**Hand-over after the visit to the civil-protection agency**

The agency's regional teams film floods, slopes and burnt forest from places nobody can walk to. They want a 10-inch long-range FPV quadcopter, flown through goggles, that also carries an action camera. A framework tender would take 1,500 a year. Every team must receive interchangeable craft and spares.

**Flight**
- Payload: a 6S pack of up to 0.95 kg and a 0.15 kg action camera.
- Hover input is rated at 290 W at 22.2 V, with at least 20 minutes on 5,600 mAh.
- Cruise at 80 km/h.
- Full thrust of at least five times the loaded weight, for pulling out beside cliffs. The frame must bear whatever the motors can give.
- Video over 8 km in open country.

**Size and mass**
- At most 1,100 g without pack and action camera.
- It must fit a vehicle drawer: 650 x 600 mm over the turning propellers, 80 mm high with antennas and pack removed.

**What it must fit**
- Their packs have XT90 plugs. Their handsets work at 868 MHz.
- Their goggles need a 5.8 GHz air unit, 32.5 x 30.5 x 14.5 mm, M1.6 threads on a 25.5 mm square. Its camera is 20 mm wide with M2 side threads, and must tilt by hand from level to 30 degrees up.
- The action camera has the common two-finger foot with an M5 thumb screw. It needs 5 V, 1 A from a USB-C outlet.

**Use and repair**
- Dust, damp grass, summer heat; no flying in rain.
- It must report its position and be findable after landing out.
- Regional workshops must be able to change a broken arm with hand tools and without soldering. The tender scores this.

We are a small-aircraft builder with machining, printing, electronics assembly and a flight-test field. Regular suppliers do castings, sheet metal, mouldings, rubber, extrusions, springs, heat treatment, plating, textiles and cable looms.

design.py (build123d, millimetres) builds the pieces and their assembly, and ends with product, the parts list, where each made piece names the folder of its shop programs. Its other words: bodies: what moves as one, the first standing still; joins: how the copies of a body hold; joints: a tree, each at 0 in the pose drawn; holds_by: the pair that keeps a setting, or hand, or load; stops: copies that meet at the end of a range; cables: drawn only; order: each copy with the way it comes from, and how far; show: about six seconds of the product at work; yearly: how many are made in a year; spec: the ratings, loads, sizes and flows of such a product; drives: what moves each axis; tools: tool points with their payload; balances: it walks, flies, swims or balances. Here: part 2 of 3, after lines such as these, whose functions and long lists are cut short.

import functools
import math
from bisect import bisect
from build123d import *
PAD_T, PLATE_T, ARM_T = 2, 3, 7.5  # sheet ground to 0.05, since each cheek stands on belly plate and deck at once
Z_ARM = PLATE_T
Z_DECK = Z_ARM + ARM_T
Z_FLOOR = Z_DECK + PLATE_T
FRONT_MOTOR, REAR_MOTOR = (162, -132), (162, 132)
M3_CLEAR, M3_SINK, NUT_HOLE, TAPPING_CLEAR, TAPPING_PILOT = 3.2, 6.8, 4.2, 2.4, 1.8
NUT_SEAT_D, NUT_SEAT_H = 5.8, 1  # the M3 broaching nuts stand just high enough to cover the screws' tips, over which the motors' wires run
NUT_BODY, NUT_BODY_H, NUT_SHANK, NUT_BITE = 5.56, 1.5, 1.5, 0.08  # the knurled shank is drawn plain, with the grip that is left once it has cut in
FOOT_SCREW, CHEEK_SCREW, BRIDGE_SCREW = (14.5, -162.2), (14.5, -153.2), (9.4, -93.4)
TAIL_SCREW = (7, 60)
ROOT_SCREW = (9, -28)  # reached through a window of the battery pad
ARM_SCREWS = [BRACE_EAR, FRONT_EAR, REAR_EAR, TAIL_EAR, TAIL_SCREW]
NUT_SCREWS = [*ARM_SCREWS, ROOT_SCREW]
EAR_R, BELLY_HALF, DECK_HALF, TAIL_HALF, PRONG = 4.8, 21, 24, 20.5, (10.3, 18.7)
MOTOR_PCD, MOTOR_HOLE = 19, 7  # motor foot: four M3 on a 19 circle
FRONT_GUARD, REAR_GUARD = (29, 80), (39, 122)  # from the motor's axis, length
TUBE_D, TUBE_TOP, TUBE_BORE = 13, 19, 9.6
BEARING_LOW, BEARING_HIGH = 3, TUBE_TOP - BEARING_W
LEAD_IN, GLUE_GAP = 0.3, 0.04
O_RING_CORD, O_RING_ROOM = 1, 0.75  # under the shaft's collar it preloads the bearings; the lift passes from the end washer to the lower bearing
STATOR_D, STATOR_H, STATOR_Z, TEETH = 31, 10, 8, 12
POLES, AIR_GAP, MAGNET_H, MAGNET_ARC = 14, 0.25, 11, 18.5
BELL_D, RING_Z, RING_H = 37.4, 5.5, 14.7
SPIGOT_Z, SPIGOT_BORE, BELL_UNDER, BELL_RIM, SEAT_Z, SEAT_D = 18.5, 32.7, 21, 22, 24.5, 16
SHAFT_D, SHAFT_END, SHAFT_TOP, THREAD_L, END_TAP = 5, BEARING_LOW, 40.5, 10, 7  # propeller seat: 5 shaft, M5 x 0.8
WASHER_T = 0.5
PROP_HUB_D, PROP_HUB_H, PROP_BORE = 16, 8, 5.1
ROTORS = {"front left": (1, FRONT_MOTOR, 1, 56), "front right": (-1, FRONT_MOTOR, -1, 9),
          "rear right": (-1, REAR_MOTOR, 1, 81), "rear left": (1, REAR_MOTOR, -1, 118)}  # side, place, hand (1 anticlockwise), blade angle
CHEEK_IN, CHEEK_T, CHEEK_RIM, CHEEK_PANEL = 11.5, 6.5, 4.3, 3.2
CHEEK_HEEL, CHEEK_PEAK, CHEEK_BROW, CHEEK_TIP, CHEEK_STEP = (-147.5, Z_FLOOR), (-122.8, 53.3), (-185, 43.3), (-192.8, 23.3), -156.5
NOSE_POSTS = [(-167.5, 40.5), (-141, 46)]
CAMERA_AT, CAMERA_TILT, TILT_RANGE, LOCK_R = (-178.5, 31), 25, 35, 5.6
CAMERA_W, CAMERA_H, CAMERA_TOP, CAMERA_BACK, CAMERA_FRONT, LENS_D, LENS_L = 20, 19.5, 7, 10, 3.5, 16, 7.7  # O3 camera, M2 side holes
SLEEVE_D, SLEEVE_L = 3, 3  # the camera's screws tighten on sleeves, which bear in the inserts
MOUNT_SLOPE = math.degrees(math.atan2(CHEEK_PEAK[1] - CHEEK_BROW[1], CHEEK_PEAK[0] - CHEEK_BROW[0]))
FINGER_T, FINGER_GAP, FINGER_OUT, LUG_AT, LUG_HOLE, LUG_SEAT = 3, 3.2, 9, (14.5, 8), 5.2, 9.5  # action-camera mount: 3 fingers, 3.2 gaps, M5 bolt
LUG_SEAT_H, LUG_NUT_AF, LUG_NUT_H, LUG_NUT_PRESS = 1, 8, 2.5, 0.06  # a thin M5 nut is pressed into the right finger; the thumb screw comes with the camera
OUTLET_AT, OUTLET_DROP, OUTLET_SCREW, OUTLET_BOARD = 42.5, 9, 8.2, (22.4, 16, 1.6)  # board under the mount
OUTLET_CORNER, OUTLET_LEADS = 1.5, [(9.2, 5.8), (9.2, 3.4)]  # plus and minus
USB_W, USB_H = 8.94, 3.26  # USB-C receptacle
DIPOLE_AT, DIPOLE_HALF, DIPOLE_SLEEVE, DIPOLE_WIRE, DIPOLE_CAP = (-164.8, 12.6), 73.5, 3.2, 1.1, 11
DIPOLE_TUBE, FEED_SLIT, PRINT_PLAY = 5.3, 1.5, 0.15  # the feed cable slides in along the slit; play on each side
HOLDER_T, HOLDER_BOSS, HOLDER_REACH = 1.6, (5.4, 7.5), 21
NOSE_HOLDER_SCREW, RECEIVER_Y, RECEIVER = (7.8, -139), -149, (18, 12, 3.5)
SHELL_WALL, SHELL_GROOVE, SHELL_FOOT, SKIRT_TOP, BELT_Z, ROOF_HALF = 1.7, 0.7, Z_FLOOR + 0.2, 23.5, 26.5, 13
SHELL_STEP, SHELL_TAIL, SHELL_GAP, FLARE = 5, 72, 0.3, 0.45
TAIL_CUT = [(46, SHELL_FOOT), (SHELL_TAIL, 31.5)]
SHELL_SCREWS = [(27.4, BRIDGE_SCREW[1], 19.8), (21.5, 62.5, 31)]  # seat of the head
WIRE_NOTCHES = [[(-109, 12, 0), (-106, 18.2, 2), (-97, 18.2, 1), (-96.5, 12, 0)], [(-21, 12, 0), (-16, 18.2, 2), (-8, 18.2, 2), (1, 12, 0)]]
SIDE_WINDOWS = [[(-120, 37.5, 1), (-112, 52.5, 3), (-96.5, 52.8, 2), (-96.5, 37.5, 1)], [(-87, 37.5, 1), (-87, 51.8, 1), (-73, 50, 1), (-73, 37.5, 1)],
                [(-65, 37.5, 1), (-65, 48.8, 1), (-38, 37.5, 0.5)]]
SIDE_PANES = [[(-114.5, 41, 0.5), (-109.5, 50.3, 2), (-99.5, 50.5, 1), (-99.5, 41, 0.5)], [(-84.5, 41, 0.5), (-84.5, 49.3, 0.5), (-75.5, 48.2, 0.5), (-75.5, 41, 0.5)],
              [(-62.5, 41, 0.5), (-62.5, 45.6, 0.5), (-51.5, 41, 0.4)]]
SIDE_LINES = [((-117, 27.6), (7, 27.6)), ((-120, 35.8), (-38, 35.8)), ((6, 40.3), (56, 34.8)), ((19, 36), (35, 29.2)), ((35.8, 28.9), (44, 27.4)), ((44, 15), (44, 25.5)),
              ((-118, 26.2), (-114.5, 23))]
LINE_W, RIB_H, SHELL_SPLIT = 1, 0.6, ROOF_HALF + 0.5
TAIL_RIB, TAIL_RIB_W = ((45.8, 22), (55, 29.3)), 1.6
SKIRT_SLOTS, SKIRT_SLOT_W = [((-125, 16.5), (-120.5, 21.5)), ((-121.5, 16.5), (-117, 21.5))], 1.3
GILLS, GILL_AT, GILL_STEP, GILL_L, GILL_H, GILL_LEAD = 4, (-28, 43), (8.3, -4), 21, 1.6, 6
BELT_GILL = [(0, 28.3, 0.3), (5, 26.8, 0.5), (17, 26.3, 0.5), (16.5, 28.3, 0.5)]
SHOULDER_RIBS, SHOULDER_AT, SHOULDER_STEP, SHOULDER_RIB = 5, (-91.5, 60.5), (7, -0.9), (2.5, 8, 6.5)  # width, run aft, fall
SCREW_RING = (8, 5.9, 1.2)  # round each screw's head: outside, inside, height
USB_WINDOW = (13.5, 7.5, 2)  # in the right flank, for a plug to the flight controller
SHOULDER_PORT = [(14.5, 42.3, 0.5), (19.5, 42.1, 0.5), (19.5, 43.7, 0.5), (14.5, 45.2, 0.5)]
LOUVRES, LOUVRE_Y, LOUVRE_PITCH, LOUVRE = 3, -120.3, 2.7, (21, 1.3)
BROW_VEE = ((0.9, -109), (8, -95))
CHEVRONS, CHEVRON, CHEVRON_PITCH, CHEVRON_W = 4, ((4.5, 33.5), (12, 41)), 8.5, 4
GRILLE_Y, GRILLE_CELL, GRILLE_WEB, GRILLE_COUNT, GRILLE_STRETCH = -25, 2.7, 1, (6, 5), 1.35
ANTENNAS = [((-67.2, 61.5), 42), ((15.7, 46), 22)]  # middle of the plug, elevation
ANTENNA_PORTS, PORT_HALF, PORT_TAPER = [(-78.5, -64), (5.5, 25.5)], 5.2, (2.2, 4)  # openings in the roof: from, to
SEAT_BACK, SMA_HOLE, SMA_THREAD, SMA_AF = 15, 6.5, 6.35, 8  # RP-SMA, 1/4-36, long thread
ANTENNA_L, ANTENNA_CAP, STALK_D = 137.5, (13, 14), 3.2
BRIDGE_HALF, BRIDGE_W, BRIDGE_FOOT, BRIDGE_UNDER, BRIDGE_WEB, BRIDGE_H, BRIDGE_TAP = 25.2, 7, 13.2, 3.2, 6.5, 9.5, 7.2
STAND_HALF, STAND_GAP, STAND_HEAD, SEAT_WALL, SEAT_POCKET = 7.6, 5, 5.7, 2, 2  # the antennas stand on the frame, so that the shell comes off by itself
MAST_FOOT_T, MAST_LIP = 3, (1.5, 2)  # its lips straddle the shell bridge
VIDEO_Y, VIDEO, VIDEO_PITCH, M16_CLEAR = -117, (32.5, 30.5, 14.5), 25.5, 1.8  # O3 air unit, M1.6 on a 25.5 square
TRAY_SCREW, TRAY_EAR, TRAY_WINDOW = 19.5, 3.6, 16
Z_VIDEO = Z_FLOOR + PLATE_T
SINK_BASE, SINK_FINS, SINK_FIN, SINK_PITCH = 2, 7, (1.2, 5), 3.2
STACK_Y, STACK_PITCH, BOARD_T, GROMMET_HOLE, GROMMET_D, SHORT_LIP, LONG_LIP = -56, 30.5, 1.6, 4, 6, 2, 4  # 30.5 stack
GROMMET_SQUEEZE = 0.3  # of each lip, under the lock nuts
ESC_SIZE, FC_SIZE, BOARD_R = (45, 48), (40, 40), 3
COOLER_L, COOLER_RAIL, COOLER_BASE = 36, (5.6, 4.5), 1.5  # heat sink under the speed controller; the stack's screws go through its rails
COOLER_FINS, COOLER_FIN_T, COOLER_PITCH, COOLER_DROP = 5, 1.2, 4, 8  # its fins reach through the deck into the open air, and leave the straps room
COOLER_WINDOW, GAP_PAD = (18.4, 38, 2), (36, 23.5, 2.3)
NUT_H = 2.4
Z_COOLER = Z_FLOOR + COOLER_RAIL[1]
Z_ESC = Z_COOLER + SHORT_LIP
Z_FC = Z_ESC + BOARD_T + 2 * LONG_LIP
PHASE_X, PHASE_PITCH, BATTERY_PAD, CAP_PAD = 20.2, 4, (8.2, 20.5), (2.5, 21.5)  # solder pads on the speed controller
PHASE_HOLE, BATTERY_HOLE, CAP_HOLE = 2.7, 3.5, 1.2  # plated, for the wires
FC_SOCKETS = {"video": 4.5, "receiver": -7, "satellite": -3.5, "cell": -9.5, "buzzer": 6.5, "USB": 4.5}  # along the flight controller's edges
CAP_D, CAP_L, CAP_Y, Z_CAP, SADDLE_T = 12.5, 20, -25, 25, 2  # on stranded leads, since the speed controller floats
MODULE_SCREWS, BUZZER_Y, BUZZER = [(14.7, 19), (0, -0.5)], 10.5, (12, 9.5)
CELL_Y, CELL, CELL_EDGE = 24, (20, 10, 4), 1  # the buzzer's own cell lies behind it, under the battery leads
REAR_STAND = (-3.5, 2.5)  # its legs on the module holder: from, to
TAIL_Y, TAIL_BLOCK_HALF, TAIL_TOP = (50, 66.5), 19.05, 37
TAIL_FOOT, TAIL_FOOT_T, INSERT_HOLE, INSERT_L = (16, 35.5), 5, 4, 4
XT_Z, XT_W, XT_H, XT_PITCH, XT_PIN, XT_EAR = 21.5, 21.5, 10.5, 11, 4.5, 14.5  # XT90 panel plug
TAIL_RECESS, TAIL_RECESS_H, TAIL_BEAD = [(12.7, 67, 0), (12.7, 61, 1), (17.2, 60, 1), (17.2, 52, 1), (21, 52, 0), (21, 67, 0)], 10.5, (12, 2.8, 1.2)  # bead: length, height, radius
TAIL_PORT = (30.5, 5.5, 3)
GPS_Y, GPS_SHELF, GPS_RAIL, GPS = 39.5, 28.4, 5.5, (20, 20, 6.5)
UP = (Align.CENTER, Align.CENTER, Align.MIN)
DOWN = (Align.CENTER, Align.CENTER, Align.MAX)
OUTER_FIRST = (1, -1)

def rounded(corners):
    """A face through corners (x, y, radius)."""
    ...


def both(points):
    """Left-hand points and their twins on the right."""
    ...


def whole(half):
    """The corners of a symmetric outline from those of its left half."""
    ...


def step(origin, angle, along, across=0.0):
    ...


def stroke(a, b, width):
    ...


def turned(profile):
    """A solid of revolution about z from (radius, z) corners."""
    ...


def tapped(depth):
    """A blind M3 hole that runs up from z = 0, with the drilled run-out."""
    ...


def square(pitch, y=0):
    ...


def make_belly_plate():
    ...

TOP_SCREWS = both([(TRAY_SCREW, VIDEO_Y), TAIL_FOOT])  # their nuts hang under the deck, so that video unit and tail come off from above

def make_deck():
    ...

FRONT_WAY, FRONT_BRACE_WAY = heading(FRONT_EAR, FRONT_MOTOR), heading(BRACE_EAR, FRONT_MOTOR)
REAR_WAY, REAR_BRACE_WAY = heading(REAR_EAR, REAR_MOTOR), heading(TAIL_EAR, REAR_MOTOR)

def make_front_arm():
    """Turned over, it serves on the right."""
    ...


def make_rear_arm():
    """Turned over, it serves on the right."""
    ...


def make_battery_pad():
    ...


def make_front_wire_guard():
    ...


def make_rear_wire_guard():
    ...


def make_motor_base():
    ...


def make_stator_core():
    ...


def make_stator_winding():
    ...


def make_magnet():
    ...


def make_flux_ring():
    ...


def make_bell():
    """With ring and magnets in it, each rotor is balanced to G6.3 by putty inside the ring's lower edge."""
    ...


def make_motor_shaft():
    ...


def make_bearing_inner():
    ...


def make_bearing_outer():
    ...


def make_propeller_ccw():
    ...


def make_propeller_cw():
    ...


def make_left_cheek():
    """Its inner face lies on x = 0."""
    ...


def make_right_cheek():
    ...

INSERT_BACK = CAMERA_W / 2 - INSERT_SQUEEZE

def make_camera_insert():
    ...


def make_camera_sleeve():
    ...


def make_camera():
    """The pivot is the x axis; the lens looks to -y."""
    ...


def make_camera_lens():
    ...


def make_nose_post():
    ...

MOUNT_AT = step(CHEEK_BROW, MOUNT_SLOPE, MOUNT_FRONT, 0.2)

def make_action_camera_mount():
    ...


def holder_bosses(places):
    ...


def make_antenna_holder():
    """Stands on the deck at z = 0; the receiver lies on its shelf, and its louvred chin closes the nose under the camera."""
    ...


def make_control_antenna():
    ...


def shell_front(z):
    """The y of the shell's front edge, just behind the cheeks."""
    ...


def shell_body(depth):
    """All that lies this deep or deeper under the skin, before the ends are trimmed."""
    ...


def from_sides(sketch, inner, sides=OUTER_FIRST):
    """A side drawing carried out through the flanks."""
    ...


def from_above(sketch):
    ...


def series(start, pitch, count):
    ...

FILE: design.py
def shell_ribs():
    """Raised from the skin: slanted on the shoulders and beside the tail, chevrons on the rear roof."""
    (width, run, fall), ((x0, y0), (x1, y1)) = SHOULDER_RIB, CHEVRON
    with BuildSketch() as side_ribs:
        with Locations(*series(SHOULDER_AT, SHOULDER_STEP, SHOULDER_RIBS)):
            Polygon((0, 0), (run, -fall), (run + width, -fall), (width, 0), align=None)
        add(stroke(*TAIL_RIB, TAIL_RIB_W))
    with BuildSketch() as roof_ribs:
        with Locations(*series((0, 0), (0, CHEVRON_PITCH), CHEVRONS)):
            Polygon(*whole([(x0, y0), (x1, y1), (x1, y1 + CHEVRON_W), (x0, y0 + CHEVRON_W)]), align=None)
    return [rib & shell_body(-RIB_H) for rib in (*from_sides(side_ribs.sketch, SHELL_SPLIT), *from_above(roof_ribs.sketch))]


def make_shell():
    gills, flank = series(GILL_AT, GILL_STEP, GILLS), SHELL_SPLIT + 0.3
    with BuildSketch() as side_relief:
        for corners in SIDE_WINDOWS:
            add(rounded(corners))
        for corners in SIDE_PANES:
            add(rounded(corners), mode=Mode.SUBTRACT)
        for a, b in SIDE_LINES:
            add(stroke(a, b, LINE_W))
        for y, z in gills:
            add(stroke((y - GILL_LEAD + LINE_W, z + GILL_H / 4), (y + GILL_LEAD, z), LINE_W))
    with BuildSketch() as side_openings:
        for y, z in gills:
            add(rounded([(y, z + GILL_H / 2, 0.3), (y + 4, z - GILL_H / 2, 0.5), (y + GILL_L, z - GILL_H / 2 - 0.5, 0.5), (y + GILL_L - 1, z + GILL_H / 2 - 0.3, 0.5)]))
        for corners in (*WIRE_NOTCHES, SHOULDER_PORT, BELT_GILL):
            add(rounded(corners))
        for a, b in SKIRT_SLOTS:
            add(stroke(a, b, SKIRT_SLOT_W))
        with Locations(*[(y, z) for _, y, z in SHELL_SCREWS]):
            Circle(M3_CLEAR / 2)
    with BuildSketch() as usb_window:
        with Locations((STACK_Y + FC_SOCKETS["USB"], Z_FC + BOARD_T + USB_H / 2)):
            RectangleRounded(*USB_WINDOW)
    with BuildSketch() as roof_relief:
        add(stroke(*BROW_VEE, 1.4))
        mirror(about=Plane.YZ)
    with BuildSketch() as roof_openings:
        with Locations(*[(0, LOUVRE_Y + k * LOUVRE_PITCH) for k in range(LOUVRES)]):
            SlotOverall(*LOUVRE)
        pitch, (rows, columns) = GRILLE_CELL + GRILLE_WEB, GRILLE_COUNT
        cells = [(i * pitch * math.sqrt(3) / 2, GRILLE_Y + (j - (rows - 2 + i % 2) / 2) * pitch) for i in range(-(columns // 2), columns // 2 + 1) for j in range(rows - 1 + i % 2)]
        with Locations(*[(GRILLE_STRETCH * x, y) for x, y in cells]):
            Polygon(*[(GRILLE_STRETCH * x, y) for x, y in (step((0, 0), 60 * k, GRILLE_CELL / math.sqrt(3)) for k in range(6))], align=None)
        narrow, taper = PORT_HALF - PORT_TAPER[0], PORT_TAPER[1]
        for front, rear in ANTENNA_PORTS:
            add(rounded(whole([(narrow, front, 1), (PORT_HALF, front + taper, 2), (PORT_HALF, rear - taper, 2), (narrow, rear, 1)])))
    with BuildPart() as shell:
        add(shell_body(0))
        add(shell_ribs())
        with BuildSketch(Plane.YZ):
            Polygon((shell_front(SHELL_FOOT), SHELL_FOOT), *TAIL_CUT, (SHELL_TAIL, 70), (shell_front(CHEEK_PEAK[1]), 70), (shell_front(CHEEK_PEAK[1]), CHEEK_PEAK[1]), align=None)
        extrude(amount=40, both=True, mode=Mode.INTERSECT)
        outer, inner, high = SCREW_RING
        with Locations(*[Location((x, y, z), (0, math.copysign(90, x), 0)) for x, y, z in both(SHELL_SCREWS)]):
            add(turned([(0, -high), (outer / 2, -high), (outer / 2, high), (inner / 2, high), (inner / 2, 0), (0, 0)]))
        add(shell_body(SHELL_WALL), mode=Mode.SUBTRACT)
        relief = Compound([*from_sides(side_relief.sketch, flank), *from_above(roof_relief.sketch)])
        add(relief.cut(shell_body(SHELL_GROOVE)), mode=Mode.SUBTRACT)
        add(Compound([*from_sides(side_openings.sketch, flank), *from_sides(usb_window.sketch, flank, [-1]), *from_above(roof_openings.sketch)]), mode=Mode.SUBTRACT)
    return shell.part


BRIDGE_HOLES = both([(BRIDGE_SCREW[0], 0), (0, 0)])  # the middle one takes the antenna mast's screw
Z_MAST = Z_FLOOR + BRIDGE_WEB


def make_shell_bridge():
    """Stands on the deck at z = 0; the front motors' wires pass under its ends."""
    with BuildPart() as bridge:
        with BuildSketch(Plane.XZ):
            add(rounded(whole([(BRIDGE_FOOT, 0, 0), (BRIDGE_FOOT, BRIDGE_UNDER, 2.1), (BRIDGE_HALF, BRIDGE_UNDER, 0.5), (BRIDGE_HALF, BRIDGE_H, 0.5),
                               (BRIDGE_FOOT + 3, BRIDGE_H, 1), (BRIDGE_FOOT, BRIDGE_WEB, 2.1)])))
        extrude(amount=BRIDGE_W / 2, both=True)
        with Locations(*BRIDGE_HOLES):
            Hole(1.5)  # M3
        with Locations(*[Location((side * BRIDGE_HALF, 0, SHELL_SCREWS[0][2] - Z_FLOOR), (0, -side * 90, 0)) for side in OUTER_FIRST]):
            add(tapped(BRIDGE_TAP), mode=Mode.SUBTRACT)
    return bridge.part


def hexagon(af, low, high):
    with BuildPart() as prism:
        with BuildSketch(Plane.XY.offset(low)):
            RegularPolygon(af / 2, 6, major_radius=False)
        extrude(amount=high - low)
    return prism.part


def antenna_frame(k):
    """On the socket's seat, z along the antenna."""
    plug, angle = ANTENNAS[k]
    return Location((0, *step(plug, angle, -SEAT_BACK)), (angle - 90, 0, 0))


def socket_stand(k, front, rear, z):
    """Two legs from that height up to a head, whose hexagon pocket keeps the antenna socket from turning."""
    (plug, angle), thick = ANTENNAS[k], SEAT_WALL + SEAT_POCKET
    head = [step(plug, angle, -SEAT_BACK - back, side * STAND_HEAD) for back, side in ((thick, -1), (0, -1), (0, 1), (thick, 1))]
    with BuildPart() as stand:
        for x in (STAND_GAP, -STAND_HALF):
            with BuildSketch(Plane.YZ.offset(x)):
                Polygon((front, z), (rear, z), *head[1:], align=None)
            extrude(amount=STAND_HALF - STAND_GAP, dir=(1, 0, 0))
        with BuildSketch(Plane.YZ):
            Polygon(*head, align=None)
        extrude(amount=STAND_HALF, both=True)
        with Locations(antenna_frame(k)):
            Hole(SMA_HOLE / 2)
            add(hexagon(SMA_AF + 2 * PRINT_PLAY, -thick, -SEAT_WALL), mode=Mode.SUBTRACT)
    return stand.part


def make_antenna_mast():
    """Carries the front antenna; sits astride the shell bridge."""
    y, (lip_t, lip_h), gap = BRIDGE_SCREW[1], MAST_LIP, BRIDGE_W + 2 * PRINT_PLAY
    with BuildPart() as mast:
        with Locations((0, y, Z_MAST - lip_h)):
            Box(2 * STAND_HALF, gap + 2 * lip_t, lip_h + MAST_FOOT_T, align=UP)
            Box(2 * STAND_HALF, gap, lip_h, align=UP, mode=Mode.SUBTRACT)
            Hole(1.5 + PRINT_PLAY)
        add(socket_stand(0, y - gap / 2, y + gap / 2 + lip_t, Z_MAST + MAST_FOOT_T))
    return mast.part


def make_antenna_socket():
    """z = 0 is the outer face of the seat."""
    with BuildPart() as socket:
        add(hexagon(SMA_AF, -SEAT_WALL - SEAT_POCKET, -SEAT_WALL))
        add(turned([(0, -10), (1.6, -10), (1.6, -SEAT_WALL - 1), (SMA_THREAD / 2, -SEAT_WALL - 1), (SMA_THREAD / 2, SEAT_BACK - 0.4), (SMA_THREAD / 2 - 0.4, SEAT_BACK), (0, SEAT_BACK)]))
    return socket.part


def make_antenna_nut():
    with BuildPart() as nut:
        add(hexagon(SMA_AF, 0, 1.8))
        Hole(SMA_THREAD / 2)
    return nut.part


def make_antenna_washer():
    return turned([(SMA_HOLE / 2, 0), (5, 0), (5, WASHER_T), (SMA_HOLE / 2, WASHER_T)])


def make_antenna_plug():
    """z = 0 is the socket's end face."""
    with BuildPart() as plug:
        add(hexagon(SMA_AF, -4.5, 4))
        add(turned([(0, -4.5), (3.9, -4.5), (4.7, -3.8), (4.7, 3.3), (3.9, 4), (0, 4)]), mode=Mode.INTERSECT)
        Cylinder(SMA_THREAD / 2, 4.5, align=DOWN, mode=Mode.SUBTRACT)
    return plug.part


def make_video_antenna():
    r, cap, neck = STALK_D / 2, ANTENNA_CAP[0] / 2, ANTENNA_L - ANTENNA_CAP[1]
    with BuildPart() as antenna:
        with BuildSketch(Plane.XZ):
            add(rounded([(0, 4, 0), (2.9, 4, 0), (2.1, 23, 0), (r, 24, 0), (r, neck - 1.5, 2), (cap, neck + 0.5, 1.5), (cap, ANTENNA_L, 1.5), (0, ANTENNA_L, 0)]))
        revolve(axis=Axis.Z)
    return antenna.part


# ---- Electronics and their holders
def make_video_unit():
    with BuildPart() as unit:
        with BuildSketch():
            RectangleRounded(*VIDEO[:2], 2)
        extrude(amount=VIDEO[2])
        with Locations(*square(VIDEO_PITCH)):
            Hole(0.8)  # M1.6 from both faces
    return unit.part


TRAY_HOLES = {M3_CLEAR: both([(TRAY_SCREW, 0)]), M16_CLEAR: square(VIDEO_PITCH)}


def make_video_tray():
    x, y, ear_end = VIDEO[0] / 2, VIDEO[1] / 2, TRAY_SCREW + TRAY_EAR
    with BuildPart() as tray:
        with BuildSketch():
            add(rounded(whole([(x, -y, 2), (x, -TRAY_EAR - 2, 2), (ear_end, -TRAY_EAR, 2), (ear_end, TRAY_EAR, 2), (x, TRAY_EAR + 2, 2), (x, y, 2)])))
            Circle(TRAY_WINDOW / 2, mode=Mode.SUBTRACT)
        extrude(amount=PLATE_T)
        for d, places in TRAY_HOLES.items():
            with Locations(*places):
                Hole(d / 2)
    return tray.part


def sink_section():
    fins = [(x + dx * SINK_FIN[0] / 2, SINK_BASE + dz * SINK_FIN[1]) for x in (SINK_PITCH * ((SINK_FINS - 1) / 2 - k) for k in range(SINK_FINS)) for dx, dz in ((1, 0), (1, 1), (-1, 1), (-1, 0))]
    return [(-VIDEO[0] / 2, SINK_BASE), (-VIDEO[0] / 2, 0), (VIDEO[0] / 2, 0), (VIDEO[0] / 2, SINK_BASE), *fins]


def make_video_heat_sink():
    with BuildPart() as sink:
        with BuildSketch(Plane.XZ):
            Polygon(*sink_section(), align=None)
        extrude(amount=VIDEO[1] / 2, both=True)
        with Locations(*square(VIDEO_PITCH)):
            Hole(M16_CLEAR / 2)
    return sink.part


def cooler_section():
    """z = 0 is the deck's top face."""
    (rail, top), under = COOLER_RAIL, COOLER_RAIL[1] - COOLER_BASE
    inner, outer = (STACK_PITCH - rail) / 2, (STACK_PITCH + rail) / 2
    fins = [(COOLER_PITCH * ((COOLER_FINS - 1) / 2 - k) + dx * COOLER_FIN_T / 2, z) for k in range(COOLER_FINS) for dx, z in ((1, under), (1, -COOLER_DROP), (-1, -COOLER_DROP), (-1, under))]
    return [*whole([(-inner, under), (-inner, 0), (-outer, 0), (-outer, top)]), *fins]


def make_controller_heat_sink():
    with BuildPart() as sink:
        with BuildSketch(Plane.XZ):
            Polygon(*cooler_section(), align=None)
        extrude(amount=COOLER_L / 2, both=True)
        with Locations(*square(STACK_PITCH)):
            Hole(1.5)  # M3
    return sink.part


def make_gap_pad():
    with BuildPart() as pad:
        Box(*GAP_PAD, align=UP)
    return pad.part


def board(size, radius, holes, d):
    with BuildPart() as pcb:
        with BuildSketch():
            RectangleRounded(*size, radius)
            with Locations(*holes):
                Circle(d / 2, mode=Mode.SUBTRACT)
        extrude(amount=BOARD_T)
    return pcb.part


def make_speed_controller():
    with BuildPart() as pcb:
        add(board(ESC_SIZE, BOARD_R, square(STACK_PITCH), GROMMET_HOLE))
        with GridLocations(2 * PHASE_X, PHASE_PITCH, 2, 6):
            Hole(PHASE_HOLE / 2)
        with Locations(*both([BATTERY_PAD])):
            Hole(BATTERY_HOLE / 2)
    return pcb.part


def make_flight_controller():
    return board(FC_SIZE, BOARD_R, square(STACK_PITCH), GROMMET_HOLE)


OUTLET_HOLES = both([(OUTLET_SCREW, -2)])  # the receptacle stands between them


def make_outlet_board():
    return board(OUTLET_BOARD[:2], OUTLET_CORNER, OUTLET_HOLES, TAPPING_CLEAR)


def make_usb_receptacle():
    with BuildPart() as usb:
        with BuildSketch():
            SlotOverall(USB_W, USB_H)
        extrude(amount=OUTLET_DROP)
        with BuildSketch(Plane.XY.offset(OUTLET_DROP)):
            SlotOverall(USB_W - 0.6, USB_H - 0.7)
            Rectangle(6.7, 0.7, mode=Mode.SUBTRACT)
        extrude(amount=-6.2, mode=Mode.SUBTRACT)
    return usb.part


def make_grommet():
    """z = 0 is the middle of the board; the short lip lies below."""
    r, waist, t = GROMMET_D / 2, GROMMET_HOLE / 2, BOARD_T / 2
    low, high = -t - SHORT_LIP - GROMMET_SQUEEZE, t + LONG_LIP + GROMMET_SQUEEZE
    return turned([(1.5, low), (r - 0.6, low), (r, -t - 1), (r, -t), (waist, -t), (waist, t), (r, t), (r, t + 1), (r - 0.6, high), (1.5, high)])


def make_capacitor():
    """Lies along y, with its sealed end at y = 0."""
    with BuildPart() as cap:
        with Locations(Rotation(-90, 0, 0)):
            r = CAP_D / 2
            add(turned([(0, 0), (r - 0.6, 0), (r, 0.6), (r, 2), (r - 0.5, 2.7), (r, 3.4), (r, CAP_L - 0.6), (r - 0.6, CAP_L), (0, CAP_L)]))
    return cap.part


def make_module_holder():
    """Stands on the deck at z = 0; cradles the capacitor, rings the buzzer, bears its cell and carries the rear antenna."""
    (x, y), axis, half = MODULE_SCREWS[0], Z_CAP - Z_FLOOR, STAND_HALF
    with BuildPart() as holder:
        with BuildSketch():
            tongue = CELL[0] / 2 + CELL_EDGE
            add(rounded(whole([(half, CAP_Y + 4, 0), (half, y - 8, 3), (x + 3.3, y - 2.5, 2), (x + 3.3, y + 3.3, 3),
                               (tongue, y + 3.3, 1), (tongue, CELL_Y + CELL[1] / 2 + CELL_EDGE, 1)])))
        extrude(amount=HOLDER_T)
        with Locations((0, CAP_Y + 4 + SADDLE_T / 2, 0), (0, CAP_Y + CAP_L - 4, 0)):
            Box(2 * half, SADDLE_T, axis, align=UP)
        with Locations(Location((0, CAP_Y + CAP_L / 2, axis), (90, 0, 0))):
            Cylinder(CAP_D / 2 + PRINT_PLAY, CAP_L, mode=Mode.SUBTRACT)
        with Locations((0, 0, -Z_FLOOR)):
            add(socket_stand(1, *REAR_STAND, Z_FLOOR + HOLDER_T))
        add(holder_bosses(both(MODULE_SCREWS)))
        with Locations((0, BUZZER_Y, HOLDER_T)):
            Cylinder(half - 0.1, 4, align=UP)
            Cylinder(BUZZER[0] / 2 + PRINT_PLAY, 4, align=UP, mode=Mode.SUBTRACT)
        with Locations(*both(MODULE_SCREWS)):
            Cylinder(TAPPING_PILOT / 2, HOLDER_BOSS[1], align=UP, mode=Mode.SUBTRACT)
    return holder.part


def make_buzzer():
    return turned([(0, 0), (BUZZER[0] / 2, 0), (BUZZER[0] / 2, BUZZER[1]), (1, BUZZER[1]), (1, BUZZER[1] - 2), (0, BUZZER[1] - 2)])


def make_buzzer_cell():
    with BuildPart() as cell:
        Box(*CELL, align=UP)
        fillet(cell.edges().filter_by(Axis.X), 1)
    return cell.part


def make_receiver():
    with BuildPart() as receiver:
        Box(*RECEIVER, align=UP)
        fillet(receiver.edges().filter_by(Axis.Y), 1)
    return receiver.part


def make_satellite_module():
    with BuildPart() as module:
        Box(GPS[0], GPS[1], GPS[2] - 4, align=UP)
        Box(GPS[0] - 2, GPS[1] - 2, GPS[2], align=UP)  # ceramic patch
        fillet(module.edges().filter_by(Axis.Z), 1.5)
    return module.part


# ---- Tail
def xt_outline(grow):
    w, h = XT_W / 2 + grow, XT_H / 2 + grow
    return rounded([(w, -h, 0.8), (w, h, 0.8), (-w + 3, h, 0.8), (-w, h - 3, 0.8), (-w, 3 - h, 0.8), (-w + 3, -h, 0.8)])


def make_tail_holder():
    """Stands on the deck at z = 0; carries battery socket and satellite module, and takes the shell's rear screws."""
    (front, rear), half, xt = TAIL_Y, TAIL_BLOCK_HALF, XT_Z - Z_FLOOR
    top, shelf = TAIL_TOP - Z_FLOOR, GPS_SHELF - Z_FLOOR
    with BuildPart() as holder:
        with BuildSketch(Plane.XZ.offset(-front)):
            add(rounded(whole([(half, 0, 0), (half, top - 2.7, 0.5), (half - 5, top, 0.5)])))
        extrude(amount=rear - front, dir=(0, 1, 0))
        with BuildSketch():
            for side in OUTER_FIRST:
                add(rounded([(side * (TAIL_FOOT[0] + dx), y, r) for dx, y, r in ((-3.6, front, 0), (-3.6, TAIL_FOOT[1] - 4, 2), (half - TAIL_FOOT[0], TAIL_FOOT[1] - 4, 2), (half - TAIL_FOOT[0], front, 0))]))
        extrude(amount=TAIL_FOOT_T)
        with BuildSketch(Plane.XZ.offset(-front)):
            rail = GPS[0] / 2 + 2 * PRINT_PLAY
            Polygon(*whole([(rail + HOLDER_T, shelf), (rail + HOLDER_T, shelf + GPS_RAIL), (rail, shelf + GPS_RAIL), (rail, shelf + HOLDER_T)]), align=None)
        extrude(amount=front - GPS_Y + GPS[1] / 2, dir=(0, -1, 0))
        with BuildSketch(Plane.XZ.offset(-front)):
            with Locations((0, xt)):
                add(xt_outline(PRINT_PLAY))
            with Locations((0, TAIL_PORT[0] - Z_FLOOR + 1)):
                RectangleRounded(*TAIL_PORT[1:], 0.6)
        extrude(amount=rear - front, dir=(0, 1, 0), mode=Mode.SUBTRACT)
        bead_l, bead_h, bead_r = TAIL_BEAD
        with BuildSketch(Plane.XY.offset(bead_h)):
            add(rounded(TAIL_RECESS))
            mirror(about=Plane.YZ)
        extrude(amount=TAIL_RECESS_H, dir=(0, 0, 1), mode=Mode.SUBTRACT)
        with BuildPart(mode=Mode.PRIVATE) as bead:
            Box(4 * bead_r, bead_l, bead_h, align=UP)
            fillet(bead.edges().filter_by(Axis.Z) + bead.edges().group_by(Axis.Z)[-1], bead_r)
        with Locations(*both([(TAIL_HALF - 2 * bead_r, rear - bead_l / 2)])):
            add(bead.part)
        with Locations(*both([TAIL_FOOT])):
            Hole(1.5 + PRINT_PLAY)
        with Locations(*both([TAIL_SCREW])):
            Cylinder(NUT_SEAT_D / 2 + PRINT_PLAY, 1, align=UP, mode=Mode.SUBTRACT)
        with Locations(*[Location((side * half, SHELL_SCREWS[1][1], SHELL_SCREWS[1][2] - Z_FLOOR), (0, side * 90, 0)) for side in OUTER_FIRST]):
            Cylinder(INSERT_HOLE / 2, INSERT_L + 3, align=DOWN, mode=Mode.SUBTRACT)
        with Locations(*[Location((side * XT_EAR, front, xt), (-90, 0, 0)) for side in OUTER_FIRST]):
            Cylinder(TAPPING_PILOT / 2, 8.5, align=UP, mode=Mode.SUBTRACT)
    return holder.part


def make_battery_socket():
    """Its flange bears at y = 0; the mouth faces +y."""
    reach = TAIL_Y[1] - TAIL_Y[0] + 0.5
    with BuildPart() as socket:
        extrude(Plane.XZ.offset(2.5) * xt_outline(0), reach + 2.5, dir=(0, 1, 0))
        with BuildSketch(Plane.XZ):
            SlotCenterToCenter(2 * XT_EAR, 5.4)
            with Locations(*both([(XT_EAR, 0)])):
                Circle(TAPPING_CLEAR / 2, mode=Mode.SUBTRACT)
        extrude(amount=2.5, dir=(0, -1, 0))
        extrude(Plane.XZ.offset(-reach) * xt_outline(-1), 11, dir=(0, -1, 0), mode=Mode.SUBTRACT)
        with Locations(*[Location((side * XT_PITCH / 2, 0, 0), (90, 0, 0)) for side in OUTER_FIRST]):
            Hole(XT_PIN / 2)
    return socket.part


def make_socket_pin():
    r, tip = XT_PIN / 2, TAIL_Y[1] - TAIL_Y[0] - 0.5
    return turned([(0, -7), (r, -7), (r, tip - 0.6), (r - 0.6, tip), (1, tip), (1, tip - 5), (0, tip - 5)])


# ---- Standard fasteners
def screw(d, length, head, key):
    """The head's outline, from the shank out and up to the top face."""
    top = head[-1][1]
    with BuildPart() as body:
        add(turned([(0, -length), (0.4 * d, -length), (d / 2, -length + 0.1 * d), *head, (0, top)]))
        add(hexagon(key, top - 0.4 * d, top), mode=Mode.SUBTRACT)
    return body.part

def make_countersunk_screw(length):
    return screw(3, length, [(1.5, -1.86), (3.36, 0)], 2)


def make_button_screw(length):
    return screw(3, length, [(1.5, 0), (2.85, 0), (2.85, 0.3), (2.3, 1.1), (1.4, 1.65)], 2)


def make_cap_screw(d, length):
    head, key = {1.6: (3, 1.5), 2: (3.8, 1.5), 3: (5.5, 2.5)}[d]
    return screw(d, length, [(d / 2, 0), (head / 2, 0), (head / 2, 0.9 * d), (head / 2 - 0.1 * d, d)], key)


def make_tapping_screw(length):
    with BuildPart() as body:
        add(turned([(0, -length), (0.2, -length), (1.1, -length + 1.76), (1.1, 0), (2.1, 0), (2.1, 1.06), (1.4, 1.83), (0, 1.83)]))
        with Locations((0, 0, 1.83)):
            Box(2.2, 0.5, 2, mode=Mode.SUBTRACT)
            Box(0.5, 2.2, 2, mode=Mode.SUBTRACT)
    return body.part


def make_press_nut():
    shank = (NUT_HOLE + NUT_BITE) / 2
    return turned([(1.5, -NUT_SHANK), (shank - 0.2, -NUT_SHANK), (shank, 0.2 - NUT_SHANK), (shank, 0), (NUT_BODY / 2, 0), (NUT_BODY / 2, NUT_BODY_H - LEAD_IN),
                   (NUT_BODY / 2 - LEAD_IN, NUT_BODY_H), (1.5, NUT_BODY_H)])


def make_lock_nut():
    with BuildPart() as nut:
        add(hexagon(5.5, 0, NUT_H))
        add(turned([(0, NUT_H), (2.6, NUT_H), (2.2, 4), (0, 4)]))
        Hole(1.5)
    return nut.part


def make_mount_nut():
    flat, corner = LUG_NUT_AF / 2, LUG_NUT_AF / math.sqrt(3)
    with BuildPart() as nut:
        add(hexagon(LUG_NUT_AF, 0, LUG_NUT_H))
        add(turned([(2.5, 0), (flat, 0), (corner + 0.1, 0.5), (corner + 0.1, LUG_NUT_H - 0.5), (flat, LUG_NUT_H), (2.5, LUG_NUT_H)]), mode=Mode.INTERSECT)
    return nut.part


def make_propeller_nut():
    with BuildPart() as nut:
        add(hexagon(8, 1, 5))
        add(turned([(0, 0), (5.9, 0), (5.9, 1), (3.9, 1.8), (3.9, 6.2), (3.3, 7), (0, 7)]))
        Hole(SHAFT_D / 2)
    return nut.part


def make_washer():
    return turned([(1.6, 0), (3.5, 0), (3.5, WASHER_T), (1.6, WASHER_T)])


def make_o_ring():
    with BuildPart() as ring:
        Torus((SHAFT_D + O_RING_CORD) / 2, O_RING_CORD / 2)
    return ring.part


def make_threaded_insert():
    return turned([(1.5, -INSERT_L), (INSERT_HOLE / 2, -INSERT_L), (INSERT_HOLE / 2, 0), (1.5, 0)])


# ---- Places. The craft lies on its battery pad.
def at(x, y, z, turn=(0, 0, 0)):
    return Location((x, y, z + PAD_T), turn)


BODY, FROM_BELOW = at(0, 0, 0), (180, 0, 0)
STRUT_WAYS = [(FRONT_WAY if place == FRONT_MOTOR else REAR_WAY) * side + (side < 0) * 180 for side, place, _, _ in ROTORS.values()]
MOTOR_PLACES = [(side * place[0], place[1]) for side, place, _, _ in ROTORS.values()]
STATORS = [at(*place, Z_DECK, (0, 0, way + 45)) for place, way in zip(MOTOR_PLACES, STRUT_WAYS)]
BELLS = [at(*place, Z_DECK, (0, 0, rotor[3])) for place, rotor in zip(MOTOR_PLACES, ROTORS.values())]
HANDS = [rotor[2] for rotor in ROTORS.values()]
CAMERA = at(0, *CAMERA_AT, (-CAMERA_TILT, 0, 0))
MOUNT = at(0, *MOUNT_AT, (MOUNT_SLOPE, 0, 0))
OUTLET = MOUNT * Pos(0, OUTLET_AT - OUTLET_HOLES[0][1], -OUTLET_DROP - BOARD_T)
SEATS = [BODY * antenna_frame(k) for k in range(len(ANTENNAS))]
STACK = square(STACK_PITCH, STACK_Y)
CAMERA_SCREWS = [CAMERA * Location((side * CAMERA_W / 2, 0, z), (0, side * 90, 0)) for side in OUTER_FIRST for z in (0, -LOCK_R)]


def sideways(x, y, z):
    """Head outward, on the side where x lies."""
    return at(x, y, z, (0, math.copysign(90, x), 0))


def guard_place(k, start):
    return at(*step(MOTOR_PLACES[k], STRUT_WAYS[k], -start), Z_DECK, (0, 0, STRUT_WAYS[k] + 180))


if __name__ == "__main__":
    front_arm, rear_arm, front_guard, rear_guard = make_front_arm(), make_rear_arm(), make_front_wire_guard(), make_rear_wire_guard()
    base, core, winding, magnet, ring, bell, shaft = make_motor_base(), make_stator_core(), make_stator_winding(), make_magnet(), make_flux_ring(), make_bell(), make_motor_shaft()
    inner, outer, o_ring, washer, prop_nut = make_bearing_inner(), make_bearing_outer(), make_o_ring(), make_washer(), make_propeller_nut()
    ccw, cw, insert, post, grommet = make_propeller_ccw(), make_propeller_cw(), make_camera_insert(), make_nose_post(), make_grommet()
    sma, sma_washer, sma_nut, plug, antenna, pin = make_antenna_socket(), make_antenna_washer(), make_antenna_nut(), make_antenna_plug(), make_video_antenna(), make_socket_pin()
    sunk = {length: make_countersunk_screw(length) for length in (8, 12, 14, 18, 20)}
    button = {length: make_button_screw(length) for length in (6, 8, 10, 12, 30)}
    shell_screw, camera_screw, video_screw = make_cap_screw(3, 8), make_cap_screw(2, 6), make_cap_screw(1.6, 6)
    long_tapping, short_tapping = make_tapping_screw(9.5), make_tapping_screw(6.5)
    press_nut, lock_nut, brass_insert, sleeve = make_press_nut(), make_lock_nut(), make_threaded_insert(), make_camera_sleeve()
    assembly = Compound(children=[
        at(0, 0, Z_DECK) * make_deck(),  # Deck-1
        BODY * make_belly_plate(),  # Belly plate-1
        Location((0, 0, 0)) * make_battery_pad(),  # Battery pad-1
        at(0, 0, Z_ARM) * front_arm,  # Front arm-1
        at(0, 0, Z_DECK, (0, 180, 0)) * front_arm,  # Front arm-2
        at(0, 0, Z_ARM) * rear_arm,  # Rear arm-1
        at(0, 0, Z_DECK, (0, 180, 0)) * rear_arm,  # Rear arm-2
        *[at(x, y, Z_FLOOR - NUT_SEAT_H) * press_nut for x, y in both(NUT_SCREWS)],  # Press nut
        *[at(x, y, Z_DECK, FROM_BELOW) * press_nut for x, y in TOP_SCREWS],  # Press nut
        *[at(x, y, 0, FROM_BELOW) * sunk[14] for x, y in both(ARM_SCREWS)],  # Arm screw
        *[at(x, y, 0, FROM_BELOW) * sunk[14] for x, y in both([ROOT_SCREW])],  # Root screw
        *[at(x, y, 0, FROM_BELOW) * sunk[20] for x, y in both([BRIDGE_SCREW])],  # Bridge screw
        *[at(x, y, 0, FROM_BELOW) * sunk[18] for x, y in both([CHEEK_SCREW])],  # Cheek screw
        *[at(x, y, 0, FROM_BELOW) * sunk[8] for x, y in both([FOOT_SCREW])],  # Foot screw
        *[guard_place(k, FRONT_GUARD[0]) * front_guard for k in (0, 1)],  # Front wire guard
        *[guard_place(k, REAR_GUARD[0]) * rear_guard for k in (2, 3)],  # Rear wire guard
        *[m * base for m in STATORS],  # Motor base
        *[m * Pos(0, 0, STATOR_Z) * core for m in STATORS],  # Stator core
        *[m * Pos(0, 0, STATOR_Z) * winding for m in STATORS],  # Stator winding
        *[m * Pos(0, 0, z) * outer for m in STATORS for z in (BEARING_LOW, BEARING_HIGH)],  # Bearing outer ring
        *[m * Pos(0, 0, z) * inner for m in BELLS for z in (BEARING_LOW, BEARING_HIGH)],  # Bearing inner ring
        *[m * Rot(0, 0, 90 * k) * Location((MOTOR_PCD / 2, 0, -ARM_T), FROM_BELOW) * button[12] for m in STATORS for k in range(4)],  # Motor screw
        *[m * bell for m in BELLS],  # Bell
        *[m * shaft for m in BELLS],  # Motor shaft
        *[m * Pos(0, 0, RING_Z) * ring for m in BELLS],  # Flux ring
        *[m * Location((0, 0, SPIGOT_Z - MAGNET_H), (0, 0, 360 / POLES * k - MAGNET_ARC / 2)) * magnet for m in BELLS for k in range(POLES)],  # Magnet
        *[m * Pos(0, 0, TUBE_TOP + O_RING_ROOM / 2) * o_ring for m in BELLS],  # Shaft O-ring
        *[m * Pos(0, 0, SHAFT_END - WASHER_T) * washer for m in BELLS],  # Shaft washer
        *[m * Location((0, 0, SHAFT_END - WASHER_T), FROM_BELOW) * button[6] for m in BELLS],  # Shaft screw
        *[m * Pos(0, 0, SEAT_Z) * ccw for m, hand in zip(BELLS, HANDS) if hand > 0],  # Propeller CCW
        *[m * Pos(0, 0, SEAT_Z) * cw for m, hand in zip(BELLS, HANDS) if hand < 0],  # Propeller CW
        *[m * Pos(0, 0, SEAT_Z + PROP_HUB_H) * prop_nut for m in BELLS],  # Propeller nut
        at(CHEEK_IN, 0, 0) * make_left_cheek(),  # Left cheek-1
        at(-CHEEK_IN, 0, 0) * make_right_cheek(),  # Right cheek-1
        *[at(0, y, z, (0, 90, 0)) * post for y, z in NOSE_POSTS],  # Nose post
        *[sideways(side * (CHEEK_IN + CHEEK_T), y, z) * sunk[12] for side in OUTER_FIRST for y, z in NOSE_POSTS],  # Post screw
        *[at(side * INSERT_BACK, *CAMERA_AT, (90 - TILT_RANGE / 2, 0, 0)) * Rot(0, side * 90, 0) * insert for side in OUTER_FIRST],  # Camera insert
        CAMERA * make_camera(),  # Camera-1
        CAMERA * Location((0, 2 - CAMERA_FRONT - LENS_L, CAMERA_TOP - CAMERA_H / 2), (90, 0, 0)) * make_camera_lens(),  # Camera lens-1
        *[place * sleeve for place in CAMERA_SCREWS],  # Camera sleeve
        *[place * Pos(0, 0, SLEEVE_L) * camera_screw for place in CAMERA_SCREWS],  # Camera screw
        MOUNT * make_action_camera_mount(),  # Action camera mount-1
        MOUNT * Location((-FINGER_OUT, *LUG_AT), (0, 90, 90)) * make_mount_nut(),  # Mount nut-1
        OUTLET * make_outlet_board(),  # Outlet board-1
        OUTLET * Pos(0, OUTLET_HOLES[0][1], BOARD_T) * make_usb_receptacle(),  # USB receptacle-1
        *[OUTLET * Location((x, y, 0), FROM_BELOW) * short_tapping for x, y in OUTLET_HOLES],  # Outlet screw
        at(0, 0, Z_FLOOR) * make_antenna_holder(),  # Antenna holder-1
        at(0, *DIPOLE_AT, (0, 90, 0)) * make_control_antenna(),  # Control antenna-1
        at(0, RECEIVER_Y, Z_FLOOR + HOLDER_T) * make_receiver(),  # Receiver-1
        at(0, VIDEO_Y, Z_FLOOR) * make_video_tray(),  # Video tray-1
        *[at(x, y, Z_VIDEO) * button[8] for x, y in TOP_SCREWS[:2]],  # Tray screw
        at(0, VIDEO_Y, Z_VIDEO) * make_video_unit(),  # Video unit-1
        at(0, VIDEO_Y, Z_VIDEO + VIDEO[2]) * make_video_heat_sink(),  # Video heat sink-1
        *[at(x, y, Z_FLOOR, FROM_BELOW) * video_screw for x, y in square(VIDEO_PITCH, VIDEO_Y)],  # Video screw
        *[at(x, y, Z_VIDEO + VIDEO[2] + SINK_BASE) * video_screw for x, y in square(VIDEO_PITCH, VIDEO_Y)],  # Video screw
        at(0, BRIDGE_SCREW[1], Z_FLOOR) * make_shell_bridge(),  # Shell bridge-1
        BODY * make_antenna_mast(),  # Antenna mast-1
        at(0, BRIDGE_SCREW[1], Z_MAST + MAST_FOOT_T) * button[8],  # Mast screw-1
        at(0, STACK_Y, Z_FLOOR) * make_controller_heat_sink(),  # Controller heat sink-1
        at(0, STACK_Y, Z_COOLER) * make_gap_pad(),  # Gap pad-1
        *[at(x, y, Z_DECK, FROM_BELOW) * button[30] for x, y in STACK],  # Stack screw
        *[at(x, y, z + BOARD_T / 2, turn) * grommet for z, turn in ((Z_ESC, (0, 0, 0)), (Z_FC, FROM_BELOW)) for x, y in STACK],  # Grommet
        at(0, STACK_Y, Z_ESC) * make_speed_controller(),  # Speed controller-1
        at(0, STACK_Y, Z_FC) * make_flight_controller(),  # Flight controller-1
        *[at(x, y, Z_FC + BOARD_T + SHORT_LIP) * lock_nut for x, y in STACK],  # Stack lock nut
        at(0, 0, Z_FLOOR) * make_module_holder(),  # Module holder-1
        at(0, CAP_Y, Z_CAP) * make_capacitor(),  # Capacitor-1
        at(0, BUZZER_Y, Z_FLOOR + HOLDER_T) * make_buzzer(),  # Buzzer-1
        at(0, CELL_Y, Z_FLOOR + HOLDER_T) * make_buzzer_cell(),  # Buzzer cell-1
        *[at(x, y, Z_DECK, FROM_BELOW) * long_tapping for x, y in both([NOSE_HOLDER_SCREW, *MODULE_SCREWS])],  # Holder screw
        at(0, 0, Z_FLOOR) * make_tail_holder(),  # Tail holder-1
        *[sideways(side * TAIL_BLOCK_HALF, *SHELL_SCREWS[1][1:]) * brass_insert for side in OUTER_FIRST],  # Threaded insert
        *[at(x, y, Z_FLOOR + TAIL_FOOT_T) * button[10] for x, y in TOP_SCREWS[2:]],  # Tail screw
        at(0, TAIL_Y[0], XT_Z) * make_battery_socket(),  # Battery socket-1
        *[at(side * XT_PITCH / 2, TAIL_Y[0], XT_Z, (-90, 0, 0)) * pin for side in OUTER_FIRST],  # Socket pin
        *[at(side * XT_EAR, TAIL_Y[0] - 2.5, XT_Z, (90, 0, 0)) * long_tapping for side in OUTER_FIRST],  # Socket screw
        at(0, GPS_Y, GPS_SHELF + HOLDER_T) * make_satellite_module(),  # Satellite module-1
        BODY * make_shell(),  # Shell-1
        *[sideways(x, y, z) * shell_screw for x, y, z in both(SHELL_SCREWS)],  # Shell screw
        *[seat * sma for seat in SEATS],  # Antenna socket
        *[seat * sma_washer for seat in SEATS],  # Antenna washer
        *[seat * Pos(0, 0, WASHER_T) * sma_nut for seat in SEATS],  # Antenna nut
        *[seat * Pos(0, 0, SEAT_BACK) * plug for seat in SEATS],  # Antenna plug
        *[seat * Pos(0, 0, SEAT_BACK) * antenna for seat in SEATS],  # Video antenna
    ])

# ---- The product


def made(folder, material, finish):
    return {"folder": folder, "material": material, "finish": finish}


def bought(name, material, finish, grams, *threads):
    return {"bought": name, "material": material, "finish": finish, "grams": grams, **({"threads": list(threads)} if threads else {})}


def standard(name, finish="stainless steel"):
    return {"bought": name, "finish": finish}


def thread(male, d, pitch, start, end):
    return {"male": male, "d": d, "pitch": pitch, "from": list(start), "to": list(end)}


def copies(name, count, first=1):
    return [f"{name}-{k}" for k in range(first, first + count)]


def spot(place, x=0, y=0, z=0):
    """A point of a placed piece, in the product's frame."""
    return [round(v, 2) for v in (place * Pos(x, y, z)).position]


def way(place, x=0, y=0, z=0):
    return [round(v, 4) for v in (place * Pos(x, y, z)).position - place.position]


CARBON = "carbon fibre laminate"  # it conducts, so its cut edges are sealed with epoxy
SMA_PITCH = 25.4 / 36
STATOR = "wound stator 3110, 12 slots, 900 KV, 55 A, with 18 AWG leads"
AIR_CAMERA = "O3 FPV camera 4K, 155 degrees"
ANTENNA = "5.8 GHz LHCP antenna with RP-SMA plug"
XT90 = "XT90 panel plug 90 A 500 V"

PIECES = {
    "Deck": made("deck", CARBON, "#2e2e30 plastic"),
    "Belly plate": made("belly_plate", CARBON, "#2e2e30 plastic"),
    "Front arm": made("front_arm", CARBON, "#2e2e30 plastic"),
    "Rear arm": made("rear_arm", CARBON, "#2e2e30 plastic"),
    "Video tray": made("video_tray", CARBON, "#2e2e30 plastic"),
    "Battery pad": made("battery_pad", "rubber EPDM", "black rubber"),
    "Front wire guard": made("front_wire_guard", "PC-ABS", "black plastic"),
    "Rear wire guard": made("rear_wire_guard", "PC-ABS", "black plastic"),
    "Motor base": made("motor_base", "aluminium 7075-T6", "black anodised"),
    "Bell": made("bell", "aluminium 7075-T6", "black anodised"),
    "Flux ring": made("flux_ring", "mild steel S235", "black paint"),
    "Motor shaft": {**made("motor_shaft", "stainless steel 420", "stainless steel"), "threads": [thread(True, 5, 0.8, (0, 0, SHAFT_TOP - THREAD_L), (0, 0, SHAFT_TOP))]},
    "Propeller CCW": made("propeller_ccw", "PA6-GF30", "#3c3c3e plastic"),
    "Propeller CW": made("propeller_cw", "PA6-GF30", "#3c3c3e plastic"),
    "Left cheek": made("left_cheek", "aluminium 7075-T6", "dark grey anodised"),
    "Right cheek": made("right_cheek", "aluminium 7075-T6", "dark grey anodised"),
    "Nose post": made("nose_post", "aluminium 6061-T6", "black anodised"),
    "Camera insert": made("camera_insert", "silicone", "black rubber"),
    "Action camera mount": made("action_camera_mount", "PA6-GF30", "black plastic"),
    "Antenna holder": made("antenna_holder", "PA12", "black plastic"),
    "Module holder": made("module_holder", "PA12", "black plastic"),
    "Antenna mast": made("antenna_mast", "PA12", "black plastic"),
    "Tail holder": made("tail_holder", "PA12", "black plastic"),
    "Shell": made("shell", "PC-ABS", "#2a2a2c plastic"),
    "Shell bridge": made("shell_bridge", "aluminium 6061-T6", "black anodised"),
    "Video heat sink": made("video_heat_sink", "aluminium 6063-T6", "black anodised"),
    "Controller heat sink": made("controller_heat_sink", "aluminium 6063-T6", "black anodised"),
    "Speed controller": made("speed_controller", "FR4", "black"),
    "Flight controller": made("flight_controller", "FR4", "black"),
    "Outlet board": made("outlet_board", "FR4", "black"),
    "Stator core": bought(STATOR, "silicon steel", "dark green paint", 27),
    "Stator winding": bought(STATOR, "copper", "copper", 15),
    "Magnet": bought("arc magnet N52H R17.2 x R15.75 x 11", "NdFeB", "nickel", 0.65),
    "Bearing outer ring": standard("BEARING 685", "steel"),
    "Bearing inner ring": standard("BEARING 685", "steel"),
    "Shaft O-ring": standard("ORING 5x1", "black rubber"),
    "Shaft washer": standard("ISO7089 M3", "brass"),
    "Shaft screw": standard("ISO7380 M3x6", "blackened steel"),
    "Motor screw": standard("ISO7380 M3x12"),
    # Right-hand on all four shafts: the bell's grooves drive the propeller, and the nylon locks the nut
    "Propeller nut": bought("flanged nylon-insert nut M5, DIN 6926", "steel", "zinc steel", 2, thread(False, 5, 0.8, (0, 0, 0), (0, 0, 7))),
    "Press nut": bought("broaching nut M3 with knurled shank, for laminates, type KF2", "steel", "zinc steel", 0.3, thread(False, 3, 0.5, (0, 0, -NUT_SHANK), (0, 0, NUT_BODY_H))),
    "Arm screw": standard("ISO10642 M3x14"),
    "Root screw": standard("ISO10642 M3x14", "blackened steel"),
    "Bridge screw": standard("ISO10642 M3x20"),
    "Cheek screw": standard("ISO10642 M3x18"),
    "Foot screw": standard("ISO10642 M3x8"),
    "Post screw": standard("ISO10642 M3x12"),
    "Stack screw": standard("ISO7380 M3x30"),
    "Mast screw": standard("ISO7380 M3x8"),
    "Mount nut": standard("ISO4035 M5"),
    "Stack lock nut": standard("ISO10511 M3"),
    "Tray screw": standard("ISO7380 M3x8"),
    "Tail screw": standard("ISO7380 M3x10"),
    "Shell screw": standard("ISO4762 M3x8"),  # with a nylon locking patch, since threadlocker crazes the shell
    "Camera screw": standard("ISO4762 M2x6"),
    "Camera sleeve": bought("spacer sleeve 2.1 x 3 x 3", "brass", "black nickel", 0.1),
    "Video screw": standard("ISO4762 M1.6x6"),
    "Holder screw": standard("TAPPING 2.2x9.5"),
    "Socket screw": standard("TAPPING 2.2x9.5"),
    "Outlet screw": standard("TAPPING 2.2x6.5"),
    "Threaded insert": standard("INSERT M3x4", "brass"),
    "Grommet": bought("silicone damping grommet M3 for a 4 mm hole", "silicone", "black rubber", 0.15),
    "Gap pad": bought("soft insulating thermal gap pad 6 W/mK, self-adhesive", "silicone", "grey rubber", 4),
    "Camera": bought(AIR_CAMERA, "aluminium", "black anodised", 7.5,
                     *[thread(False, 2, 0.4, (side * CAMERA_W / 2, 0, z), (side * (CAMERA_W / 2 - 4), 0, z)) for side in OUTER_FIRST for z in (0, -LOCK_R)]),
    "Camera lens": bought(AIR_CAMERA, "glass", "#15181f plastic", 0.8),
    "Video unit": bought("O3 video transmitter 5.8 GHz, 7.4 to 26.4 V, 12 W", "aluminium", "grey anodised", 28,
                         *[thread(False, 1.6, 0.35, (x, y, z), (x, y, VIDEO[2] / 2)) for x, y in square(VIDEO_PITCH) for z in (0, VIDEO[2])]),
    "Video antenna": bought(ANTENNA, "ABS", "black plastic", 5),
    "Antenna plug": bought(ANTENNA, "brass", "gold", 2.5, thread(False, SMA_THREAD, SMA_PITCH, (0, 0, -4.5), (0, 0, 0))),
    "Antenna socket": bought("RP-SMA bulkhead socket, long thread, with U.FL pigtail", "brass", "gold", 3, thread(True, SMA_THREAD, SMA_PITCH, (0, 0, -1), (0, 0, SEAT_BACK))),
    "Antenna washer": bought("toothed lock washer 6.5 x 10 x 0.5", "phosphor bronze", "black nickel", 0.15),  # drawn without its teeth
    "Antenna nut": bought("panel nut 1/4-36", "brass", "black nickel", 0.4, thread(False, SMA_THREAD, SMA_PITCH, (0, 0, 0), (0, 0, 1.8))),
    "Control antenna": bought("T dipole antenna 868 MHz with U.FL lead", "PVC", "black plastic", 3.5),
    "Receiver": bought("ExpressLRS receiver 868 MHz, 5 V 0.1 A, on foam tape", "FR4", "black plastic", 1.5),
    "Satellite module": bought("GNSS module M10, 5 V 0.05 A, on foam tape", "ceramic", "#c9b99a plastic", 8),
    "Buzzer": bought("active buzzer 5 V 30 mA, 12 x 9.5, with leads", "PBT", "black plastic", 1.6),
    "Buzzer cell": bought("lithium-polymer cell 3.7 V 50 mAh, 20 x 10 x 4, with protection circuit and leads", "aluminium", "grey plastic", 1.5),
    "Capacitor": bought("low-ESR electrolytic capacitor 1000 uF 35 V, 12.5 x 20, with silicone leads", "aluminium", "black plastic", 4),
    "USB receptacle": bought("USB-C receptacle, upright, 5 V 3 A", "stainless steel", "stainless steel", 0.8),
    "Battery socket": bought(XT90, "PA6", "#f09a14 plastic", 3.5),
    "Socket pin": bought(XT90, "brass", "gold", 2.4),
}

PROPELLERS = [f"Propeller {'CCW' if hand > 0 else 'CW'}-{k // 2 + 1}" for k, hand in enumerate(HANDS)]
ARMS = ["Front arm-1", "Front arm-2", "Rear arm-2", "Rear arm-1"]
GUARDS = [*copies("Front wire guard", 2), *copies("Rear wire guard", 2)]
ABOVE, BELOW, LEFT, RIGHT, AHEAD, AFT = [0, 0, 1], [0, 0, -1], [1, 0, 0], [-1, 0, 0], [0, -1, 0], [0, 1, 0]


def put(names, source=None, travel=30):
    names = [names] if isinstance(names, str) else names
    return {"put": names, **({"from": source, "travel": travel} if source else {})}


def rotor_copies(n):
    return [*(f"{name}-{n}" for name in ("Bell", "Motor shaft", "Flux ring", "Shaft O-ring", "Shaft washer", "Shaft screw", "Propeller nut")),
            *copies("Magnet", POLES, POLES * (n - 1) + 1), *copies("Bearing inner ring", 2, 2 * n - 1), PROPELLERS[n - 1]]


def motor_joins(n):
    return [[f"Stator core-{n}", f"Motor base-{n}", "glue"], [f"Motor shaft-{n}", f"Bell-{n}", "press"], [f"Flux ring-{n}", f"Bell-{n}", "glue"],
            *([m, f"Flux ring-{n}", "glue"] for m in copies("Magnet", POLES, POLES * (n - 1) + 1)),
            *([b, f"Motor base-{n}", "press"] for b in copies("Bearing outer ring", 2, 2 * n - 1)),
            [GUARDS[n - 1], ARMS[n - 1], "glue"]]


def motor_steps(n):
    bearing = lambda k: [f"Bearing outer ring-{k}", f"Bearing inner ring-{k}"]
    rotor = [put(f"Bell-{n}"), put(f"Motor shaft-{n}", BELOW), put(f"Flux ring-{n}", BELOW), put(copies("Magnet", POLES, POLES * (n - 1) + 1), BELOW), put(f"Shaft O-ring-{n}", BELOW)]
    motor = [put(f"Motor base-{n}"), put(bearing(2 * n - 1), BELOW), put(bearing(2 * n), ABOVE), put([f"Stator core-{n}", f"Stator winding-{n}"], ABOVE),
             put(f"@rotor {n}", ABOVE), put(f"Shaft washer-{n}", BELOW), put(f"Shaft screw-{n}", BELOW)]
    return [{"group": f"rotor {n}", "steps": rotor}, {"group": f"motor {n}", "steps": motor}, put(f"@motor {n}", ABOVE), put(copies("Motor screw", 4, 4 * n - 3), BELOW)]


def grommet_group(name, pcb, first):
    return {"group": name, "steps": [put(pcb), put(copies("Grommet", 4, first), ABOVE, 10)]}


def socket_steps(n):
    seat = SEATS[n - 1]
    return [put(f"Antenna socket-{n}", way(seat, z=-1), 50), put(f"Antenna washer-{n}", way(seat, z=1)), put(f"Antenna nut-{n}", way(seat, z=1))]


ORDER = [
    put("Deck-1"), put(copies("Press nut", 12), ABOVE), put(copies("Press nut", 4, 13), BELOW), put("Controller heat sink-1", ABOVE), put(copies("Stack screw", 4), BELOW),
    {"group": "modules", "steps": [put("Module holder-1"), put("Buzzer-1", ABOVE, 40), put("Buzzer cell-1", ABOVE), *socket_steps(2), put("Capacitor-1", AHEAD)]},
    put("@modules", ABOVE), put("Antenna holder-1", ABOVE), put(copies("Holder screw", 5), BELOW), put("Receiver-1", ABOVE), put("Control antenna-1", LEFT, 100),
    *(put(name, BELOW) for name in ARMS), put("Belly plate-1", BELOW), put([*copies("Arm screw", 10), *copies("Root screw", 2)], BELOW), put("Shell bridge-1", ABOVE), put(copies("Bridge screw", 2), BELOW),
    {"group": "video", "steps": [put("Video tray-1"), put("Video unit-1", ABOVE), put(copies("Video screw", 4), BELOW), put("Video heat sink-1", ABOVE), put(copies("Video screw", 4, 5), ABOVE)]},
    put("@video", ABOVE), put(copies("Tray screw", 2), ABOVE),
    {"group": "tail", "steps": [put("Tail holder-1"), put("Threaded insert-1", LEFT), put("Threaded insert-2", RIGHT),
                                put(["Battery socket-1", *copies("Socket pin", 2)], AHEAD, 45), put(copies("Socket screw", 2), AHEAD), put("Satellite module-1", ABOVE)]},
    put("@tail", ABOVE), put(copies("Tail screw", 2), ABOVE),
    put("Gap pad-1", ABOVE), grommet_group("speed controller", "Speed controller-1", 1), put("@speed controller", ABOVE),
    *(s for n in range(1, 5) for s in motor_steps(n)), put(GUARDS, ABOVE),  # the wires are soldered from above before the guards go on
    grommet_group("flight controller", "Flight controller-1", 5), put("@flight controller", ABOVE), put(copies("Stack lock nut", 4), ABOVE),
    {"group": "mast", "steps": [put("Antenna mast-1"), *socket_steps(1)]}, put("@mast", ABOVE), put("Mast screw-1", ABOVE, 45),
    {"group": "left cheek", "steps": [put("Left cheek-1"), put("Camera insert-1", RIGHT), put(copies("Camera sleeve", 2), LEFT)]},
    {"group": "right cheek", "steps": [put("Right cheek-1"), put("Camera insert-2", LEFT), put(copies("Camera sleeve", 2, 3), RIGHT)]},
    put("@left cheek", LEFT, 70), put("@right cheek", RIGHT, 70), put([*copies("Foot screw", 2), *copies("Cheek screw", 2)], BELOW),
    put(["Camera-1", "Camera lens-1"], ABOVE, 40), put(copies("Camera screw", 2), LEFT), put(copies("Camera screw", 2, 3), RIGHT),
    {"group": "outlet", "steps": [put("Outlet board-1"), put("USB receptacle-1", way(MOUNT, z=1))]},
